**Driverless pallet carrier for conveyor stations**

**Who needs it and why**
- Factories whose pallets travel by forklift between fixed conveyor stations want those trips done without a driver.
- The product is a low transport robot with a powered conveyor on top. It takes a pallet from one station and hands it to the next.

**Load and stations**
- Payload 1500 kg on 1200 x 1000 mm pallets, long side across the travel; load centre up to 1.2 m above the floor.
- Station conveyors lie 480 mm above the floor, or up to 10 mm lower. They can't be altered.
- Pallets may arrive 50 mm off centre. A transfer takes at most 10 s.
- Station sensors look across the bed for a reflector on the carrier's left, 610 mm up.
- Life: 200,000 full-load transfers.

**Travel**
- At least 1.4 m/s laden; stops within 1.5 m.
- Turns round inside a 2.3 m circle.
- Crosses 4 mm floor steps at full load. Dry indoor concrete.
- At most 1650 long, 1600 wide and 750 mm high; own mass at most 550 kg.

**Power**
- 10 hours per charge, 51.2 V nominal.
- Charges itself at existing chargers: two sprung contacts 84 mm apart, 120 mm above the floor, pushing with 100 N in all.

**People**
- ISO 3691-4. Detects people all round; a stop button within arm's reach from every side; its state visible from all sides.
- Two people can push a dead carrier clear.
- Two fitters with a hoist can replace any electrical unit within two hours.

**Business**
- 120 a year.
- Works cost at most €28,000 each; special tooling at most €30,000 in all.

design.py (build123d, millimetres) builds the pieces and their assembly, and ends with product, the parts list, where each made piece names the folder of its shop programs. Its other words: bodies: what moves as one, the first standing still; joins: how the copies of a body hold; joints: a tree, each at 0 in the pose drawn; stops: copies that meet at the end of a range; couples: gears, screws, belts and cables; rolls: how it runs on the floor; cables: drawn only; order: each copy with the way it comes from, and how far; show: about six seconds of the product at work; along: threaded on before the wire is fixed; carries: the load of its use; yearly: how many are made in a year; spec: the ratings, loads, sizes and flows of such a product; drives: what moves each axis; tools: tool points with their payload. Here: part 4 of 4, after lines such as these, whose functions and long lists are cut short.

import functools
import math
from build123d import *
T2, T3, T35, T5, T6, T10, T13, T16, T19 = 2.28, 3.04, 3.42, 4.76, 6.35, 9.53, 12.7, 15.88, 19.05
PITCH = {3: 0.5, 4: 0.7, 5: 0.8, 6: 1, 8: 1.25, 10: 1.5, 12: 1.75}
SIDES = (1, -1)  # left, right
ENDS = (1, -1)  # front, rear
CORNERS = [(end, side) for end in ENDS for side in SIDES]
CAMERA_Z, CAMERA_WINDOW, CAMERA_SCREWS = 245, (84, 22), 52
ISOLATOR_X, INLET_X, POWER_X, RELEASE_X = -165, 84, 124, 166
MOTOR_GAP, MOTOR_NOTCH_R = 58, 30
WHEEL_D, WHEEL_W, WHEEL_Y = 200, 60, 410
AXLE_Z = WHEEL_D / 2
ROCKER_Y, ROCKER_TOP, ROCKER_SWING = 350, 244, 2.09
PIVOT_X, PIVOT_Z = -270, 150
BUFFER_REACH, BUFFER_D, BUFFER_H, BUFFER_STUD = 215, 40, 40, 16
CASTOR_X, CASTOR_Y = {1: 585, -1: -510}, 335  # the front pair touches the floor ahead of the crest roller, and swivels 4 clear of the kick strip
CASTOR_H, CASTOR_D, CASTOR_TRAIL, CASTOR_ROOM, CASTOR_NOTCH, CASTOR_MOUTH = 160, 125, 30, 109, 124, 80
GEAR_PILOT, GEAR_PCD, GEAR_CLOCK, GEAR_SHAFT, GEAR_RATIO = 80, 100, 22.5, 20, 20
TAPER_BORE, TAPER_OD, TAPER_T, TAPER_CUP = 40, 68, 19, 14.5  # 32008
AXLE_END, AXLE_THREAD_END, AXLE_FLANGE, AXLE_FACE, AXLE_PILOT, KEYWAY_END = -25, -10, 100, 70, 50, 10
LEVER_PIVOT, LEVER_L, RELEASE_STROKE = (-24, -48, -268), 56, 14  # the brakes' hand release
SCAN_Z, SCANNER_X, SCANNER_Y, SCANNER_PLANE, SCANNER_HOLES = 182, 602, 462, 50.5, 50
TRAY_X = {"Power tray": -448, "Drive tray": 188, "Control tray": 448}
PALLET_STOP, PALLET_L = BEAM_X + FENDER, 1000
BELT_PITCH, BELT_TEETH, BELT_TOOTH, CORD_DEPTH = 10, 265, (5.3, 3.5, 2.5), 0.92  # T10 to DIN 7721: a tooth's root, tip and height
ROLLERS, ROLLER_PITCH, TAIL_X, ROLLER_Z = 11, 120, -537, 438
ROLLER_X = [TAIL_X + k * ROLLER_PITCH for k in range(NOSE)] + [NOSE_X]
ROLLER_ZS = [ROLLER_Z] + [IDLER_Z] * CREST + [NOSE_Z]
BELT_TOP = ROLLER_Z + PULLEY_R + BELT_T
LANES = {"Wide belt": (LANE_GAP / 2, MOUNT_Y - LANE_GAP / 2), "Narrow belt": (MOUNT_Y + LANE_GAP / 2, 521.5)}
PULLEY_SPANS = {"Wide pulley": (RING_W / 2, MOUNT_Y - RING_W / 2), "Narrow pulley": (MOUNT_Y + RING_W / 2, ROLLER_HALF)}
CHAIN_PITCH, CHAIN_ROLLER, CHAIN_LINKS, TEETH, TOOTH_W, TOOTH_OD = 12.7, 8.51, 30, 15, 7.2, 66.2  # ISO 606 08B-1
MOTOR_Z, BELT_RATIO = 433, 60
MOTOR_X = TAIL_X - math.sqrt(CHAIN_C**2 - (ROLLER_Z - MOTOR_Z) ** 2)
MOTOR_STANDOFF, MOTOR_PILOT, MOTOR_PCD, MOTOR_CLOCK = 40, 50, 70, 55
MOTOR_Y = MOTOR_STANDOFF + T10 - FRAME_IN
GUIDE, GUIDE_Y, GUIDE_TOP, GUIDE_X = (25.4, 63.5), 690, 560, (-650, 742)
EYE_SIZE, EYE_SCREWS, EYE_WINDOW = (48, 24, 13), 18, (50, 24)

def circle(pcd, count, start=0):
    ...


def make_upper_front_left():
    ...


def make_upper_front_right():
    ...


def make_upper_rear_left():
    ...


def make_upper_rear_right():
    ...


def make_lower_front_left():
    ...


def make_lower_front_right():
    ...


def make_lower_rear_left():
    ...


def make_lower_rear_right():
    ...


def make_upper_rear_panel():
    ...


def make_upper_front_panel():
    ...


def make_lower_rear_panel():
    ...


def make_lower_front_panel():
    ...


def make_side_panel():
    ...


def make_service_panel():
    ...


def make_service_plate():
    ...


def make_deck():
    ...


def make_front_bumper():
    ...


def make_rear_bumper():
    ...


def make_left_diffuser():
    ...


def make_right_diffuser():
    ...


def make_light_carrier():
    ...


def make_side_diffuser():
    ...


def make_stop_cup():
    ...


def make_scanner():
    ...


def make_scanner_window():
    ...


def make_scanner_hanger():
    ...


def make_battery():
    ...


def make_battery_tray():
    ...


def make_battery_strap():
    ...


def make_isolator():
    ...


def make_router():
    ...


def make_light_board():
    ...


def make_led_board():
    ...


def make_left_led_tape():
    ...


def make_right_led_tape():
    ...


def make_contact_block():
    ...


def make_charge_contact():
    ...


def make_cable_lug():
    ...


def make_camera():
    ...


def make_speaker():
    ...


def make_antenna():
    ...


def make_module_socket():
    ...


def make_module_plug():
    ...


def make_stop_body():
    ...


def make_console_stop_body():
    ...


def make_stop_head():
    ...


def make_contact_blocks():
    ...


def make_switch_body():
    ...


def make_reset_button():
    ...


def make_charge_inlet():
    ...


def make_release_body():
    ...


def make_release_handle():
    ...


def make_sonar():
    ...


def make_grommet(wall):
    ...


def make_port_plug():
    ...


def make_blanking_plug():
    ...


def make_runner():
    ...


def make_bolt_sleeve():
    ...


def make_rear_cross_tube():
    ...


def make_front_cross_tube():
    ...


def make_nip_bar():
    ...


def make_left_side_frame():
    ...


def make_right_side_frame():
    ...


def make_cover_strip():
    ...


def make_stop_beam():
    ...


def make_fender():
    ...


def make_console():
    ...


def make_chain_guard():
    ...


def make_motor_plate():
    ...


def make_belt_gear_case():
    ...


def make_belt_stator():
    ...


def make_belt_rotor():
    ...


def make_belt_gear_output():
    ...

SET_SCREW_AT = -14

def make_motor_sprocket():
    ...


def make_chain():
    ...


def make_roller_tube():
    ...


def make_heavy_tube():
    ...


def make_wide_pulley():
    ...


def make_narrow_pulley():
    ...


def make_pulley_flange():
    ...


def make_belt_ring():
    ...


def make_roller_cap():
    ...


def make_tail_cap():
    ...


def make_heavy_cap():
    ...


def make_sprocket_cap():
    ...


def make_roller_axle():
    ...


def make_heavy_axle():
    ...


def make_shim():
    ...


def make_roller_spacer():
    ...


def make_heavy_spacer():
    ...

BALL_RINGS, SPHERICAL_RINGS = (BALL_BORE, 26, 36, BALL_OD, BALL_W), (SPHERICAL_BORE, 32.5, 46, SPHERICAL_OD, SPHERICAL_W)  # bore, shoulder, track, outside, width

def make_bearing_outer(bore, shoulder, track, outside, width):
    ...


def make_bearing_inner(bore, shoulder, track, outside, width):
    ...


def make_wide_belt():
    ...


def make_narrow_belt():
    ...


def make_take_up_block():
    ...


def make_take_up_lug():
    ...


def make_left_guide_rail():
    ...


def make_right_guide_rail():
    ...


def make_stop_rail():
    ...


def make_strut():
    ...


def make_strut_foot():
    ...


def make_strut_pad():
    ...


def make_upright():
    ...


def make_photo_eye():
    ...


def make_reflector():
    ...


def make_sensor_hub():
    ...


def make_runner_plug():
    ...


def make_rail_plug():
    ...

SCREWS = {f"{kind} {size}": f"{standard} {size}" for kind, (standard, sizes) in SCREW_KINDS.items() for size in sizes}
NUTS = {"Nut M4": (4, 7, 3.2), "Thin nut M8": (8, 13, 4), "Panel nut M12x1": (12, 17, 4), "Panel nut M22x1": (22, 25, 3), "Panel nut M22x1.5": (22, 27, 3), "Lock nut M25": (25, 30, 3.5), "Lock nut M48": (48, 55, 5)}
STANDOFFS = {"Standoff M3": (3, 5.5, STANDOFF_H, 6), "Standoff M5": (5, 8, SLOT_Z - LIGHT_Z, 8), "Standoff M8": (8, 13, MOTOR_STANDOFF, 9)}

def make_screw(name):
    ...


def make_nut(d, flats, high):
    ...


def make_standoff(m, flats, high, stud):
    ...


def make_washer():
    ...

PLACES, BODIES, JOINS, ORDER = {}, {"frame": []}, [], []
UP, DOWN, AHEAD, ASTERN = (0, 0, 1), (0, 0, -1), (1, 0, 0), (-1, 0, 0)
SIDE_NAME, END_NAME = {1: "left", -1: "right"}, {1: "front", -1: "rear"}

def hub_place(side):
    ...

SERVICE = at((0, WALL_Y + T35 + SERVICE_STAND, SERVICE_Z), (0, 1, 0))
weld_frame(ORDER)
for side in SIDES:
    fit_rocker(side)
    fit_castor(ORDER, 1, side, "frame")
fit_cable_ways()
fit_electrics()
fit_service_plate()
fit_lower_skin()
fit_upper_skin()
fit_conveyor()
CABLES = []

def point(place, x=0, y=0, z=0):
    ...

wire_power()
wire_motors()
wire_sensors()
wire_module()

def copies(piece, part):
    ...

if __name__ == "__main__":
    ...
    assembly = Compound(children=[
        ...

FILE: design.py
        *copies("Router", make_router()),  # Router
        *copies("Standoff M3", make_standoff(*STANDOFFS["Standoff M3"])),  # Standoff M3
        *copies("Light board", make_light_board()),  # Light board
        *copies("Button screw M3x6", make_screw("ISO7380 M3x6")),  # Button screw M3x6
        *copies("Battery tray", make_battery_tray()),  # Battery tray
        *copies("Battery", make_battery()),  # Battery
        *copies("Battery strap", make_battery_strap()),  # Battery strap
        *copies("Button screw M5x12", make_screw("ISO7380 M5x12")),  # Button screw M5x12
        *copies("Scanner hanger", make_scanner_hanger()),  # Scanner hanger
        *copies("Scanner", make_scanner()),  # Scanner
        *copies("Scanner window", make_scanner_window()),  # Scanner window
        *copies("Set screw M5x8", make_screw("ISO4026 M5x8")),  # Set screw M5x8
        *copies("Countersunk screw M5x10", make_screw("ISO10642 M5x10")),  # Countersunk screw M5x10
        *copies("Speaker", make_speaker()),  # Speaker
        *copies("Antenna", make_antenna()),  # Antenna
        *copies("Panel nut M12x1", make_nut(*NUTS["Panel nut M12x1"])),  # Panel nut M12x1
        *copies("Wide grommet", make_grommet(T35)),  # Wide grommet
        *copies("LED board", make_led_board()),  # LED board
        *copies("Service plate", make_service_plate()),  # Service plate
        *copies("Isolator", make_isolator()),  # Isolator
        *copies("Button screw M4x6", make_screw("ISO7380 M4x6")),  # Button screw M4x6
        *copies("Charge inlet", make_charge_inlet()),  # Charge inlet
        *copies("Power button", make_reset_button()),  # Power button
        *copies("Release body", make_release_body()),  # Release body
        *copies("Release handle", make_release_handle()),  # Release handle
        *copies("Front bumper", make_front_bumper()),  # Front bumper
        *copies("Standoff M5", make_standoff(*STANDOFFS["Standoff M5"])),  # Standoff M5
        *copies("Lower front left cover", make_lower_front_left()),  # Lower front left cover
        *copies("Front left light", make_left_diffuser()),  # Front left light
        *copies("Light carrier", make_light_carrier()),  # Light carrier
        *copies("Left LED tape", make_left_led_tape()),  # Left LED tape
        *copies("Lower front right cover", make_lower_front_right()),  # Lower front right cover
        *copies("Front right light", make_right_diffuser()),  # Front right light
        *copies("Right LED tape", make_right_led_tape()),  # Right LED tape
        *copies("Contact block", make_contact_block()),  # Contact block
        *copies("Charge contact", make_charge_contact()),  # Charge contact
        *copies("Button screw M5x16", make_screw("ISO7380 M5x16")),  # Button screw M5x16
        *copies("Cable lug", make_cable_lug()),  # Cable lug
        *copies("Button screw M6x8", make_screw("ISO7380 M6x8")),  # Button screw M6x8
        *copies("Lower front panel", make_lower_front_panel()),  # Lower front panel
        *copies("Countersunk screw M5x16", make_screw("ISO10642 M5x16")),  # Countersunk screw M5x16
        *copies("Rear bumper", make_rear_bumper()),  # Rear bumper
        *copies("Lower rear left cover", make_lower_rear_left()),  # Lower rear left cover
        *copies("Rear left light", make_right_diffuser()),  # Rear left light
        *copies("Lower rear right cover", make_lower_rear_right()),  # Lower rear right cover
        *copies("Rear right light", make_left_diffuser()),  # Rear right light
        *copies("Lower rear panel", make_lower_rear_panel()),  # Lower rear panel
        *copies("Upper front left cover", make_upper_front_left()),  # Upper front left cover
        *copies("Stop cup", make_stop_cup()),  # Stop cup
        *copies("Lock nut M48", make_nut(*NUTS["Lock nut M48"])),  # Lock nut M48
        *copies("Stop body", make_stop_body()),  # Stop body
        *copies("Stop head", make_stop_head()),  # Stop head
        *copies("Panel nut M22x1.5", make_nut(*NUTS["Panel nut M22x1.5"])),  # Panel nut M22x1.5
        *copies("Stop contacts", make_contact_blocks()),  # Stop contacts
        *copies("Sonar", make_sonar()),  # Sonar
        *copies("Panel nut M22x1", make_nut(*NUTS["Panel nut M22x1"])),  # Panel nut M22x1
        *copies("Reset button", make_reset_button()),  # Reset button
        *copies("Upper front right cover", make_upper_front_right()),  # Upper front right cover
        *copies("Upper rear left cover", make_upper_rear_left()),  # Upper rear left cover
        *copies("Upper rear right cover", make_upper_rear_right()),  # Upper rear right cover
        *copies("Upper front panel", make_upper_front_panel()),  # Upper front panel
        *copies("Camera", make_camera()),  # Camera
        *copies("Upper rear panel", make_upper_rear_panel()),  # Upper rear panel
        *copies("Service panel", make_service_panel()),  # Service panel
        *copies("Side panel", make_side_panel()),  # Side panel
        *copies("Side light", make_side_diffuser()),  # Side light
        *copies("Deck", make_deck()),  # Deck
        *copies("Module socket", make_module_socket()),  # Module socket
        *copies("Lock nut M25", make_nut(*NUTS["Lock nut M25"])),  # Lock nut M25
        *copies("Module plug", make_module_plug()),  # Module plug
        *copies("Runner", make_runner()),  # Runner
        *copies("Bolt sleeve", make_bolt_sleeve()),  # Bolt sleeve
        *copies("Rear cross tube", make_rear_cross_tube()),  # Rear cross tube
        *copies("Front cross tube", make_front_cross_tube()),  # Front cross tube
        *copies("Left side frame", make_left_side_frame()),  # Left side frame
        *copies("Right side frame", make_right_side_frame()),  # Right side frame
        *copies("Console", make_console()),  # Console
        *copies("Stop beam", make_stop_beam()),  # Stop beam
        *copies("Strut pad", make_strut_pad()),  # Strut pad
        *copies("Take-up lug", make_take_up_lug()),  # Take-up lug
        *copies("Runner plug", make_runner_plug()),  # Runner plug
        *copies("Nip bar", make_nip_bar()),  # Nip bar
        *copies("Console stop body", make_console_stop_body()),  # Console stop body
        *copies("Selector switch", make_switch_body()),  # Selector switch
        *copies("Grommet", make_grommet(T2)),  # Grommet
        *copies("Blanking plug", make_blanking_plug()),  # Blanking plug
        *copies("Sensor hub", make_sensor_hub()),  # Sensor hub
        *copies("Motor plate", make_motor_plate()),  # Motor plate
        *copies("Standoff M8", make_standoff(*STANDOFFS["Standoff M8"])),  # Standoff M8
        *copies("Belt gear case", make_belt_gear_case()),  # Belt gear case
        *copies("Belt motor stator", make_belt_stator()),  # Belt motor stator
        *copies("Belt motor rotor", make_belt_rotor()),  # Belt motor rotor
        *copies("Belt gear output", make_belt_gear_output()),  # Belt gear output
        *copies("Motor sprocket", make_motor_sprocket()),  # Motor sprocket
        *copies("Set screw M6x12", make_screw("ISO4026 M6x12")),  # Set screw M6x12
        *copies("Button screw M8x16", make_screw("ISO7380 M8x16")),  # Button screw M8x16
        *copies("Port plug", make_port_plug()),  # Port plug
        *copies("Washer M12", make_washer()),  # Washer M12
        *copies("Module bolt", make_screw("ISO7380 M12x30")),  # Module bolt
        *copies("Roller tube", make_roller_tube()),  # Roller tube
        *copies("Wide pulley", make_wide_pulley()),  # Wide pulley
        *copies("Narrow pulley", make_narrow_pulley()),  # Narrow pulley
        *copies("Pulley flange", make_pulley_flange()),  # Pulley flange
        *copies("Tail cap", make_tail_cap()),  # Tail cap
        *copies("Belt ring", make_belt_ring()),  # Belt ring
        *copies("Roller cap", make_roller_cap()),  # Roller cap
        *copies("Roller bearing outer", make_bearing_outer(*BALL_RINGS)),  # Roller bearing outer
        *copies("Roller bearing inner", make_bearing_inner(*BALL_RINGS)),  # Roller bearing inner
        *copies("Sprocket cap", make_sprocket_cap()),  # Sprocket cap
        *copies("Roller axle", make_roller_axle()),  # Roller axle
        *copies("Roller spacer", make_roller_spacer()),  # Roller spacer
        *copies("Heavy tube", make_heavy_tube()),  # Heavy tube
        *copies("Heavy cap", make_heavy_cap()),  # Heavy cap
        *copies("Heavy bearing outer", make_bearing_outer(*SPHERICAL_RINGS)),  # Heavy bearing outer
        *copies("Heavy bearing inner", make_bearing_inner(*SPHERICAL_RINGS)),  # Heavy bearing inner
        *copies("Heavy axle", make_heavy_axle()),  # Heavy axle
        *copies("Heavy spacer", make_heavy_spacer()),  # Heavy spacer
        *copies("Shim", make_shim()),  # Shim
        *copies("Button screw M10x20", make_screw("ISO7380 M10x20")),  # Button screw M10x20
        *copies("Take-up block", make_take_up_block()),  # Take-up block
        *copies("Button screw M10x35", make_screw("ISO7380 M10x35")),  # Button screw M10x35
        *copies("Set screw M8x50", make_screw("ISO4026 M8x50")),  # Set screw M8x50
        *copies("Thin nut M8", make_nut(*NUTS["Thin nut M8"])),  # Thin nut M8
        *copies("Chain", make_chain()),  # Chain
        *copies("Chain guard", make_chain_guard()),  # Chain guard
        *copies("Wide belt", make_wide_belt()),  # Wide belt
        *copies("Narrow belt", make_narrow_belt()),  # Narrow belt
        *copies("Cover strip", make_cover_strip()),  # Cover strip
        *copies("Countersunk screw M4x8", make_screw("ISO10642 M4x8")),  # Countersunk screw M4x8
        *copies("Fender", make_fender()),  # Fender
        *copies("Stop rail", make_stop_rail()),  # Stop rail
        *copies("Left guide rail", make_left_guide_rail()),  # Left guide rail
        *copies("Strut", make_strut()),  # Strut
        *copies("Strut foot", make_strut_foot()),  # Strut foot
        *copies("Right guide rail", make_right_guide_rail()),  # Right guide rail
        *copies("Upright", make_upright()),  # Upright
        *copies("Rail plug", make_rail_plug()),  # Rail plug
        *copies("Photo-eye", make_photo_eye()),  # Photo-eye
        *copies("Button screw M4x20", make_screw("ISO7380 M4x20")),  # Button screw M4x20
        *copies("Nut M4", make_nut(*NUTS["Nut M4"])),  # Nut M4
        *copies("Reflector", make_reflector()),  # Reflector
        *copies("Button screw M4x10", make_screw("ISO7380 M4x10")),  # Button screw M4x10
    ])


BLACK, PLASTIC, STEEL, RUBBER = "#1d1e20 paint", "#1d1e20 plastic", "mild steel S235", "black rubber"
ALUMINIUM = "aluminium 5052-H32"


def made(material, finish, *names, **more):
    return {name: {"folder": name.lower().replace(" ", "_").replace("-", "_"), "material": material, "finish": finish, **more} for name in names}


def bought(name, material, finish, grams, *threads):
    return {"bought": name, "material": material, "finish": finish, "grams": grams, **({"threads": list(threads)} if threads else {})}


def thread(male, d, pitch, z0, z1, x=0, y=0):
    return {"male": male, "d": d, "pitch": pitch, "from": [x, y, z0], "to": [x, y, z1]}


def tapped(d, points, z0, z1):
    return [thread(False, d, PITCH[d], z0, z1, x, y) for x, y in points]


WHEEL_MOTOR = f"servo gear motor 48 V 1 kW 3000 rpm, planetary gearbox {GEAR_RATIO}:1, spring brake 24 V 6 N m with hand release, safety encoder with two outputs"
BELT_DRIVE = f"brushless gear motor 48 V 400 W 3000 rpm, planetary gearbox {BELT_RATIO}:1, Hall sensors, holding brake 24 V 2.5 N m"
CASTOR = "twin-wheel swivel castor 125 mm, polyurethane, wheels 45 wide, offset 30, plate 159 x 114, 1100 kg"
RELEASE = "twist-lock pull handle for two Bowden cables, M22x1, stroke 14, with position switch"
BALL = "sealed ball bearing R12-2RS C3, 19.05 x 41.275 x 11.11"
SPHERICAL = "sealed spherical roller bearing BS2-2205-2RS, 25 x 52 x 23, static rating 44 kN"
TIMING_BELT = f"polyurethane conveyor timing belt T10, {BELT_TEETH} teeth, aramid cords, ribbed grip cover 1.5, pin joint for 5 N/mm, in a matched set of four"
WHEEL, TAPER = "antistatic polyurethane drive wheel 200 x 60, 6 holes on 78, 800 kg", "taper roller bearing 32008, 40 x 68 x 19"
STOP, LIDAR = "twist-release emergency stop button for a 22 mm hole, 40 mm mushroom, 2 NC, 3 A", "safety laser scanner 275 degrees, 24 V 4 W"
STOP_THREAD = thread(True, 22, 1.5, -13, -0.5)

PIECES = {
    **made(STEEL, BLACK, "Front floor", "Rear floor", "Top plate", "Rail", "Side plate", "Front bulkhead", "Rear bulkhead", "End bulkhead", "Castor pad", "Pivot cheek",
           "Pivot bridge", "Shelf", "Module boss", "Bolt sleeve", "Strut pad",
           "Front kick strip", "Rear kick strip", "Rocker", "Rocker pad", "Scanner hanger", "Battery tray", "Battery strap", "Service plate", "Stop beam", "Cover strip",
           "Console", "Take-up lug", "Take-up block", "Motor plate", "Left guide rail", "Right guide rail", "Stop rail", "Strut",
           "Strut foot", "Upright"),
    **made("structural steel S355", BLACK, "Runner", "Front cross tube", "Rear cross tube", "Left side frame", "Right side frame"),
    **made(STEEL, "zinc steel", "Keeper", "Roller tube", "Belt ring", "Pulley flange", "Roller spacer", "Heavy spacer"),
    **made("structural steel S355", "zinc steel", "Heavy tube"),
    **made("free-cutting steel 11SMnPb30", "zinc steel", "Roller cap", "Tail cap", "Heavy cap"),
    **made("steel C45", "blackened steel", "Pivot sleeve", "Hub carrier", "Sprocket cap"),
    **made("steel C45", "steel", "Roller axle"),
    **made("steel C45", "ground steel", "Pivot pin", "Heavy axle"),
    **made("alloy steel 42CrMo4", "blackened steel", "Wheel axle", threads=[thread(True, TAPER_BORE, 1.5, AXLE_END, AXLE_THREAD_END)]),
    **made("ABS", PLASTIC, *[f"{tier} {END_NAME[end]} {SIDE_NAME[side]} cover" for tier in ("Upper", "Lower") for end, side in CORNERS]),
    **made(ALUMINIUM, BLACK, "Deck", "Side panel", "Service panel", "Chain guard", "Upper front panel", "Upper rear panel", "Lower front panel", "Lower rear panel"),
    **made(ALUMINIUM, "aluminium", *TRAY_X),
    **made("aluminium 6061-T6", BLACK, "Stop cup", threads=[thread(True, 48, 1.5, -14, -3)]),
    **made("rubber EPDM", RUBBER, "Front bumper", "Rear bumper", "Fender"),
    **made("aluminium 6063-T6", "aluminium", *PULLEY_SPANS),
    **made("ABS", "white plastic", "Light carrier"),
    # Opal acrylic, in the colours in which it is lit
    **made("acrylic", "#cfe0ff plastic", "Front left light", folder="left_diffuser"),
    **made("acrylic", "#cfe0ff plastic", "Front right light", folder="right_diffuser"),
    **made("acrylic", "#ff3b30 plastic", "Rear right light", folder="left_diffuser"),
    **made("acrylic", "#ff3b30 plastic", "Rear left light", folder="right_diffuser"),
    **made("acrylic", "#5fd9a8 plastic", "Side light", folder="side_diffuser"),
    **made("acetal (POM)", PLASTIC, "Contact block", "Nip bar"),
    **made("copper", "nickel", "Charge contact"),
    **made("FR4", "green plastic", "Light board"),
    **made("FR4", "white plastic", "LED board"),
    "Gear housing": bought(WHEEL_MOTOR, "steel", "steel", 2100),
    "Planet carrier": bought(WHEEL_MOTOR, "steel", "ground steel", 950),
    "Motor housing": bought(WHEEL_MOTOR, "aluminium", BLACK, 800),
    "Motor stator": bought(WHEEL_MOTOR, "steel and copper", "copper", 1400),

    "Motor rotor": bought(WHEEL_MOTOR, "steel", "steel", 1050),
    "Motor brake": bought(WHEEL_MOTOR, "steel", "zinc steel", 1100),
    "Brake lever": bought(WHEEL_MOTOR, "steel", "zinc steel", 22),
    "Release body": bought(RELEASE, "steel", "zinc steel", 110, thread(True, 22, 1, 0, -16)),
    "Release handle": bought(RELEASE, "steel and PA6", "yellow plastic", 50),
    "Motor encoder": bought(WHEEL_MOTOR, "aluminium", PLASTIC, 180),
    "Belt gear case": bought(BELT_DRIVE, "aluminium", BLACK, 2300, *tapped(6, circle(MOTOR_PCD, 4, MOTOR_CLOCK), 0, -12)),
    "Belt gear output": bought(BELT_DRIVE, "steel", "ground steel", 1100),
    "Belt motor stator": bought(BELT_DRIVE, "steel and copper", "copper", 800),
    "Belt motor rotor": bought(BELT_DRIVE, "steel", "steel", 450),
    "Key": bought("round-ended key 6 x 6 x 32 to DIN 6885", "steel C45", "steel", 9),
    "Wheel centre": bought(WHEEL, "cast iron", "grey paint", 3100),
    "Wheel tread": bought(WHEEL, "polyurethane 92 Shore A", "#2b2b2b plastic", 640),
    "Castor plate": bought(CASTOR, "steel", "zinc steel", 1650),
    "Castor fork": bought(CASTOR, "steel", "zinc steel", 1650),
    "Castor wheels": bought(CASTOR, "polyurethane on aluminium", "#2b2b2b plastic", 2300),
    "Taper bearing cup": bought(TAPER, "bearing steel 100Cr6", "ground steel", 89),
    "Taper bearing cone": bought(TAPER, "bearing steel 100Cr6", "ground steel", 181),
    "Shaft seal": bought("rotary shaft seal 50 x 72 x 8, type A, nbr", "rubber NBR", RUBBER, 37),
    "Axle nut": bought("self-locking bearing nut KM8, M40x1.5", "steel", "blackened steel", 85, thread(False, TAPER_BORE, 1.5, 0, 9)),
    "Pivot bush": bought("flanged composite bush 25 x 28 x 21.5, flange 35", "steel, PTFE lined", "bronze", 24),
    "Buffer": bought("rubber buffer 40 x 40, one stud M8 x 16", "rubber NR", RUBBER, 80, thread(True, 8, PITCH[8], 0, -BUFFER_STUD)),
    "Roller bearing outer": bought(BALL, "bearing steel 100Cr6", "ground steel", 22),
    "Roller bearing inner": bought(BALL, "bearing steel 100Cr6", "ground steel", 26),
    "Heavy bearing outer": bought(SPHERICAL, "bearing steel 100Cr6", "ground steel", 90),
    "Heavy bearing inner": bought(SPHERICAL, "bearing steel 100Cr6", "ground steel", 120),
    "Motor sprocket": bought("finished-bore sprocket for 08B-1 chain, 15 teeth, bore 20 with keyway and set screw hole", "steel C45", "blackened steel", 341,
                             {"male": False, "d": 6, "pitch": 1, "from": [0, GEAR_SHAFT / 2, SET_SCREW_AT], "to": [0, 22.5, SET_SCREW_AT]}),
    "Chain": bought(f"roller chain 08B-1, simplex, {CHAIN_LINKS} pitches, one of them a connecting link with spring clip", "steel", "steel", 265),
    "Wide belt": bought(f"{TIMING_BELT}, 351 wide", "polyurethane rubber", "#33352e plastic", 4960),
    "Narrow belt": bought(f"{TIMING_BELT}, 154 wide", "polyurethane rubber", "#33352e plastic", 2180),
    "Shim": bought("shim washer 10.5 x 30 x 1, from a set of 0.2 to 2", "steel", "steel", 5),
    "Module bolt": bought("button head socket screw M12x30 to ISO 7380, 10.9", "steel", "blackened steel", 34, thread(True, 12, PITCH[12], 0, -30)),
    "Runner plug": bought("ribbed tube plug 4 x 1.5 inch, for a wall of 3/16", "LDPE", PLASTIC, 17),
    "Rail plug": bought("ribbed tube plug 2.5 x 1 inch", "LDPE", PLASTIC, 7),
    "Grommet": bought("cable grommet for a 13 mm hole in 2.3 mm sheet", "rubber", RUBBER, 1),
    "Blanking plug": bought("flat snap-in blanking plug for a 22 mm button hole", "PA6", BLACK, 2),
    "Wide grommet": bought("cable grommet for a 13 mm hole in 3.4 mm sheet", "rubber", RUBBER, 1),
    "Edge guard": bought("rubber edge guard, U-section 8 x 5.5 for 5 mm plate, 1220 long, joined to a ring", "rubber EPDM", RUBBER, 40),
    **{f"Cable clip {d}": bought(f"cushioned loop clamp for a {d} mm bundle, long leg, steel band 12 wide with EPDM lining, M5", "steel", "zinc steel", grams) for d, grams in ((25, 12), (20, 10))},
    "Port plug": bought("snap-in hole plug 20 mm", "LDPE", "grey plastic", 3),
    "Battery": bought("lithium iron phosphate battery 51.2 V 60 Ah, 100 A and 150 A for 30 s, with protection board, thermistors, CAN, on-off input and two handles", "steel case", "#27456e paint", 27000),
    "Main fuse": bought("fuse 125 A 80 V in covered holder", "PA6", PLASTIC, 160),
    "Isolator": bought("battery isolator switch 150 A 60 V, lockable", "PA6", "red plastic", 280),
    "Charge inlet": bought("touch-proof charging socket M22x1, two poles 60 V 20 A and two pilot contacts (NC) that the plug opens, with cap and fused lead", "PA6", PLASTIC, 45, thread(True, 22, 1, 0, -16)),
    "Power button": bought("flush stainless push button M22x1, latching, 60 V 2 A", "stainless steel 304", "stainless steel", 30, thread(True, 22, 1, 0, -16)),
    "Cable lug": bought("angled crimp lug 16 mm2, M6", "copper", "nickel", 9),
    "Contactor": bought("DC contactor 150 A 80 V, coil 24 V 4 W, with mirror contact", "PA6", PLASTIC, 400),
    "Brake relay": bought("two-channel safety relay, PL e, coils 24 V 2 W, two force-guided contacts in series for 24 V 6 A, with feedback contact", "PA6", "yellow plastic", 220),
    "Converter": bought("DC-DC converter 48 V to 24 V, 300 W, two fused outputs", "aluminium", "aluminium", 620),
    "Bus block": bought("covered two-pole distribution block 150 A with branch fuses", "PA6", "grey plastic", 300),
    "Terminal strip": bought("fused distribution terminal block 24 V 20 A", "PA6", "grey plastic", 140),
    "Servo drive": bought("servo drive 48 V, 30 A rated, 70 A peak, CANopen, safe torque off, 24 V logic supply, brake output with a supply of its own, inrush limiter, brake chopper", "aluminium", "#3a3f46 paint", 650),
    "Inertial sensor": bought("inertial measuring unit, USB, 5 V 0.5 W", "aluminium", "orange paint", 60),
    "Computer": bought("fanless industrial computer 24 V 45 W, CAN, Ethernet, USB, audio amplifier", "aluminium", "#3a3f46 paint", 1600),
    "Safety controller": bought("safety controller 24 V 6 W with speed monitor for two encoders and CANopen", "PC", "yellow plastic", 520),
    "Router": bought("industrial Wi-Fi router and switch 24 V 6 W", "aluminium", "#27456e paint", 290),
    "Scanner": bought(LIDAR, "aluminium", BLACK, 520, *tapped(5, circle(SCANNER_HOLES * math.sqrt(2), 4), 0, 11)),
    "Scanner window": bought(LIDAR, "PC", PLASTIC, 150),
    "Camera": bought("depth camera, USB, 5 V 3 W", "aluminium", PLASTIC, 130, *tapped(5, [(side * CAMERA_SCREWS, 0) for side in SIDES], 0, -9)),
    "Speaker": bought("square-frame loudspeaker 66 mm, 8 ohm, 5 W", "steel", PLASTIC, 150),
    "Antenna": bought("Wi-Fi puck antenna, stud M12x1", "ABS", PLASTIC, 45, thread(True, 12, 1, 0, -14)),
    "Sonar": bought("ultrasonic range sensor M22x1, 24 V 0.5 W", "PBT", "dark grey plastic", 35, thread(True, 22, 1, 0, -35)),
    "Reset button": bought("flush stainless push button M22x1, 24 V 2 A", "stainless steel 304", "stainless steel", 30, thread(True, 22, 1, 0, -16)),
    "Selector switch": bought("compact selector switch 22 mm, 3 positions, 24 V 2 A", "PA6", PLASTIC, 35, thread(True, 22, 1, 0, -16)),
    "Stop body": bought(STOP, "pa6", PLASTIC, 14, STOP_THREAD),
    "Console stop body": bought(STOP, "pa6", "yellow plastic", 20, STOP_THREAD),
    "Stop head": bought(STOP, "pa6", "red plastic", 14),
    "Stop contacts": bought(STOP, "pa6", "grey plastic", 28),
    "Left LED tape": bought("self-adhesive RGB LED tape 24 V 6 W, 12 x 3, PVC coated", "PVC", "white plastic", 22),
    "Right LED tape": bought("self-adhesive RGB LED tape 24 V 6 W, 12 x 3, PVC coated", "PVC", "white plastic", 22),
    "Module socket": bought("panel socket M23, keyed, 19 poles: 3 for power and 16 for signals", "brass", "nickel", 80, thread(True, 25, 1.5, 0, -24), thread(True, 23, 1, 3, 12)),
    "Module plug": bought("angled plug M23, keyed, 19 poles, with coupling nut and two-hole cable gland", "brass", "nickel", 130, thread(False, 23, 1, 4, 12)),
    "Sensor hub": bought("CANopen input module 24 V 2 W, 12 ports M8, one wired straight through", "PA6", PLASTIC, 190),
    "Photo-eye": bought("diffuse photoelectric sensor 24 V 0.5 W, background suppression, flat housing", "ABS", "#121821 plastic", 25),
    "Reflector": bought("prism reflector 46 x 86", "acrylic", "dark grey plastic", 22),
    "Washer M12": {"bought": "ISO7089 M12"},
    "Nut M4": {"bought": "ISO4032 M4"},
    "Thin nut M8": {"bought": "ISO4035 M8"},
    "Panel nut M12x1": bought("thin panel nut M12x1, hexagon 17, 4 thick, brass", "brass", "nickel", 4, thread(False, 12, 1, 0, 4)),
    "Panel nut M22x1": bought("thin panel nut M22x1, hexagon 25, 3 thick, brass", "brass", "nickel", 4, thread(False, 22, 1, 0, 3)),
    "Panel nut M22x1.5": bought("thin panel nut M22x1.5, hexagon 27, 3 thick, brass", "brass", "nickel", 6, thread(False, 22, 1.5, 0, 3)),
    "Lock nut M25": bought("hex lock nut M25x1.5, 30 across flats, 3.5 high", "brass", "nickel", 8, thread(False, 25, 1.5, 0, 3.5)),
    "Lock nut M48": bought("hex lock nut M48x1.5, 55 across flats, 5 high", "brass", "nickel", 34, thread(False, 48, 1.5, 0, 5)),
    **{name: bought(f"{metal} hexagon spacer M{m} x {high}, male-female", metal, metal, grams, thread(True, m, PITCH[m], 0, -stud), thread(False, m, PITCH[m], high, high - 2 * m))
       for (name, (m, _, high, stud)), metal, grams in zip(STANDOFFS.items(), ("brass", "brass", "steel"), (2.2, 9, 42))},
    # All screws carry a locking patch on their thread
    **{name: {"bought": size, "finish": "zinc steel" if name == "Button screw M8x16" else "blackened steel"} for name, size in SCREWS.items()},
}


def hinge(name, on, point, way=(0, 1, 0), **more):
    return {"name": name, "type": "hinge", "on": on, "moves": name, "at": list(point), "axis": list(way), **more}


STOPS, COUPLES, DRIVES, WHEELS = [], [], [], []
JOINTS = [{"name": "brake release", "type": "slide", "on": "frame", "moves": "brake release", "at": list(point(SERVICE, RELEASE_X)), "axis": [0, 1, 0], "range": [0, RELEASE_STROKE],
           "holds_by": ["Release handle-1", "Release body-1"]}]
STOPS += [{"joint": "brake release", "at": end, "between": ["Release handle-1", "Release body-1"]} for end in (0, RELEASE_STROKE)]
for n, side in enumerate(SIDES, 1):
    arm, wheel, rotor = (f"{SIDE_NAME[side]} {part}" for part in ("rocker", "wheel", "rotor"))
    # A level floor holds the rocker level: it runs to its buffers over a sill or a dip.
    JOINTS += [hinge(arm, "frame", (PIVOT_X, side * ROCKER_Y, PIVOT_Z), range=[-ROCKER_SWING, ROCKER_SWING], holds_by="load"),
               hinge(wheel, arm, (0, side * WHEEL_Y, AXLE_Z)), hinge(rotor, arm, (0, side * MOTOR_GAP, AXLE_Z))]
    STOPS += [{"joint": arm, "at": -end * ROCKER_SWING, "between": [f"Buffer-{2 * n - (end > 0)}", "Top plate-1"]} for end in ENDS]
    COUPLES.append({"follows": rotor, "drive": wheel, "ratio": GEAR_RATIO, "between": [f"Motor rotor-{n}", f"Planet carrier-{n}"], "unit": True})
    lever = f"{SIDE_NAME[side]} brake lever"
    JOINTS.append(hinge(lever, arm, point(hub_place(side), *LEVER_PIVOT), (side, 0, 0), range=[0, math.degrees(RELEASE_STROKE / LEVER_L)]))
    COUPLES.append({"follows": lever, "drive": "brake release", "ratio": math.degrees(1 / LEVER_L), "cable": True})
    DRIVES.append({"joint": wheel, "by": [f"Motor stator-{n}", f"Motor rotor-{n}"], "rated": 57, "peak": 150, "speed": 900, "brake": True})
    WHEELS.append([wheel, f"Wheel tread-{n}"])
    for end in ENDS:
        castor = f"{END_NAME[end]} {SIDE_NAME[side]} castor"
        JOINTS += [hinge(castor, arm if end < 0 else "frame", (CASTOR_X[end], side * CASTOR_Y, CASTOR_H), UP),
                   hinge(castor + " wheels", castor, (CASTOR_X[end] - CASTOR_TRAIL, side * CASTOR_Y, CASTOR_D / 2))]
        WHEELS.append([castor + " wheels", *BODIES[castor + " wheels"]])
JOINTS += [hinge(name, "frame", (MOTOR_X, MOTOR_Y, MOTOR_Z)) for name in ("conveyor drive", "conveyor rotor")]
JOINTS += [hinge(f"roller {k}", "frame", (x, 0, z)) for k, (x, z) in enumerate(zip(ROLLER_X, ROLLER_ZS), 1)]
COUPLES += [{"follows": "conveyor rotor", "drive": "conveyor drive", "ratio": BELT_RATIO, "between": ["Belt motor rotor-1", "Belt gear output-1"], "unit": True},
            {"follows": "roller 1", "drive": "conveyor drive", "between": ["Sprocket cap-1", "Motor sprocket-1"], "belt": "Chain-1"}]
BELTS = [f"{name}-{n}" for name in LANES for n in (1, 2)]
SHELLS = [name for k in range(2, ROLLERS + 1) for name in BODIES[f"roller {k}"] if " tube-" in name]
# All four belts, set to 1500 N a run in all, mesh with the tail roller's pulleys and turn every other roller; each couple names one of them
# The conveyor's brake holds a pallet through chain and teeth with 3770 N; the hardest stop asks 2250.
for k, shell in enumerate(SHELLS, 2):
    strand = BELTS[k % len(BELTS)]
    COUPLES.append({"follows": f"roller {k}", "drive": "roller 1", "between": [shell, strand.replace("belt", "pulley")], "belt": strand})
DRIVES.append({"joint": "conveyor drive", "by": ["Belt motor stator-1", "Belt motor rotor-1"], "rated": 65, "peak": 120, "speed": 300, "brake": True})

PAYLOAD = 1500
CASTORS = [name for name in BODIES if name.endswith("castor")]

product = {
    "name": "Low-profile autonomous carrier with pallet conveyor",
    "yearly": 120,
    "pieces": PIECES,
    "bodies": BODIES,
    "joins": JOINS,
    "joints": JOINTS,
    "stops": STOPS,
    "couples": COUPLES,
    "drives": DRIVES,
    "rolls": {"along": list(AHEAD), "wheels": WHEELS},
    "tools": [{"on": "Wide belt-1", "at": [PALLET_STOP + PALLET_L / 2, 0, BELT_TOP], "payload_kg": PAYLOAD}],
    "carries": [{"on": BELTS, "newtons": PAYLOAD * 9.81}],
    # Battery rail, 51.2 V, 100 A and 150 A peak: battery, 125 A fuse, isolator, contactors 1 and 2 in series, bus block; 25 mm2.
    #   The power button switches the battery's output; the battery also goes to sleep by itself at low charge.
    #   Servo drives 1, 2 and 3 take 6 mm2 cables from the bus block. Drives 1 and 2 feed the left and right wheel motor (25 A rated, 66 A peak) and its
    #   brake by one cable and read its encoder by another. Drive 3 feeds the conveyor motor (10 A), its brake and Hall sensors through the module plug.
    # Charging rail, 58.4 V: 60 A from the two contacts through contactor 3 to the isolator, 16 mm2; 20 A from the charge inlet to the isolator's battery side,
    #   so that it charges or wakes the battery and feeds nothing else while the isolator is off.
    # Control rail, 24 V, 12.5 A: converter, terminal strip; from there computer, safety controller, router, light board, and the logic of the three drives.
    # Brake rail, 24 V, 2.5 A: converter, both contacts of the brake relay in series, the brake supply of the three drives, and their outputs to the three spring brakes.
    #   Safety controller: both scanners, the second output of both wheel encoders, the five stop buttons on two channels, the reset buttons, the brake release's switch,
    #   the charge inlet's pilot contacts, the feedback contacts of contactors and brake relay,
    #, belt jog).
    #   It drives the three contactor coils, both coils of the brake relay and the drives' torque-off inputs. So a stop button, a scanner, the pulled brake release
    #   or a plug in the charge inlet cuts the drives and the brakes' supply, whatever the drives' own outputs do.
    #   Computer: camera and inertial sensor (USB, 5 V), sonars, speaker, router, and CAN to drives, battery and light board.
    #   Router: scanner data and antennas. Light board: four LED tapes and two LED boards, 1.5 A in all.
    # Two Bowden cables open the wheel brakes by hand, without any power.
    "cables": CABLES,
    "order": ORDER,
    "show": [
        {"light": True, "seconds": 0.4},
        {"move": {"roll": 700}, "seconds": 1.6},
        {"move": {"conveyor drive": 720}, "seconds": 2.4, "steady": True},
        {"move": {"roll": 560, **dict.fromkeys(CASTORS, 180)}, "seconds": 0.8},
        {"move": {"roll": 0}, "seconds": 1.3},
    ],
    "spec": {"size": [None, 2 * (GUIDE_Y + EYE_SIZE[2]), None], "grams": 420000, "volts": 51.2, "run_hours": 10},
}
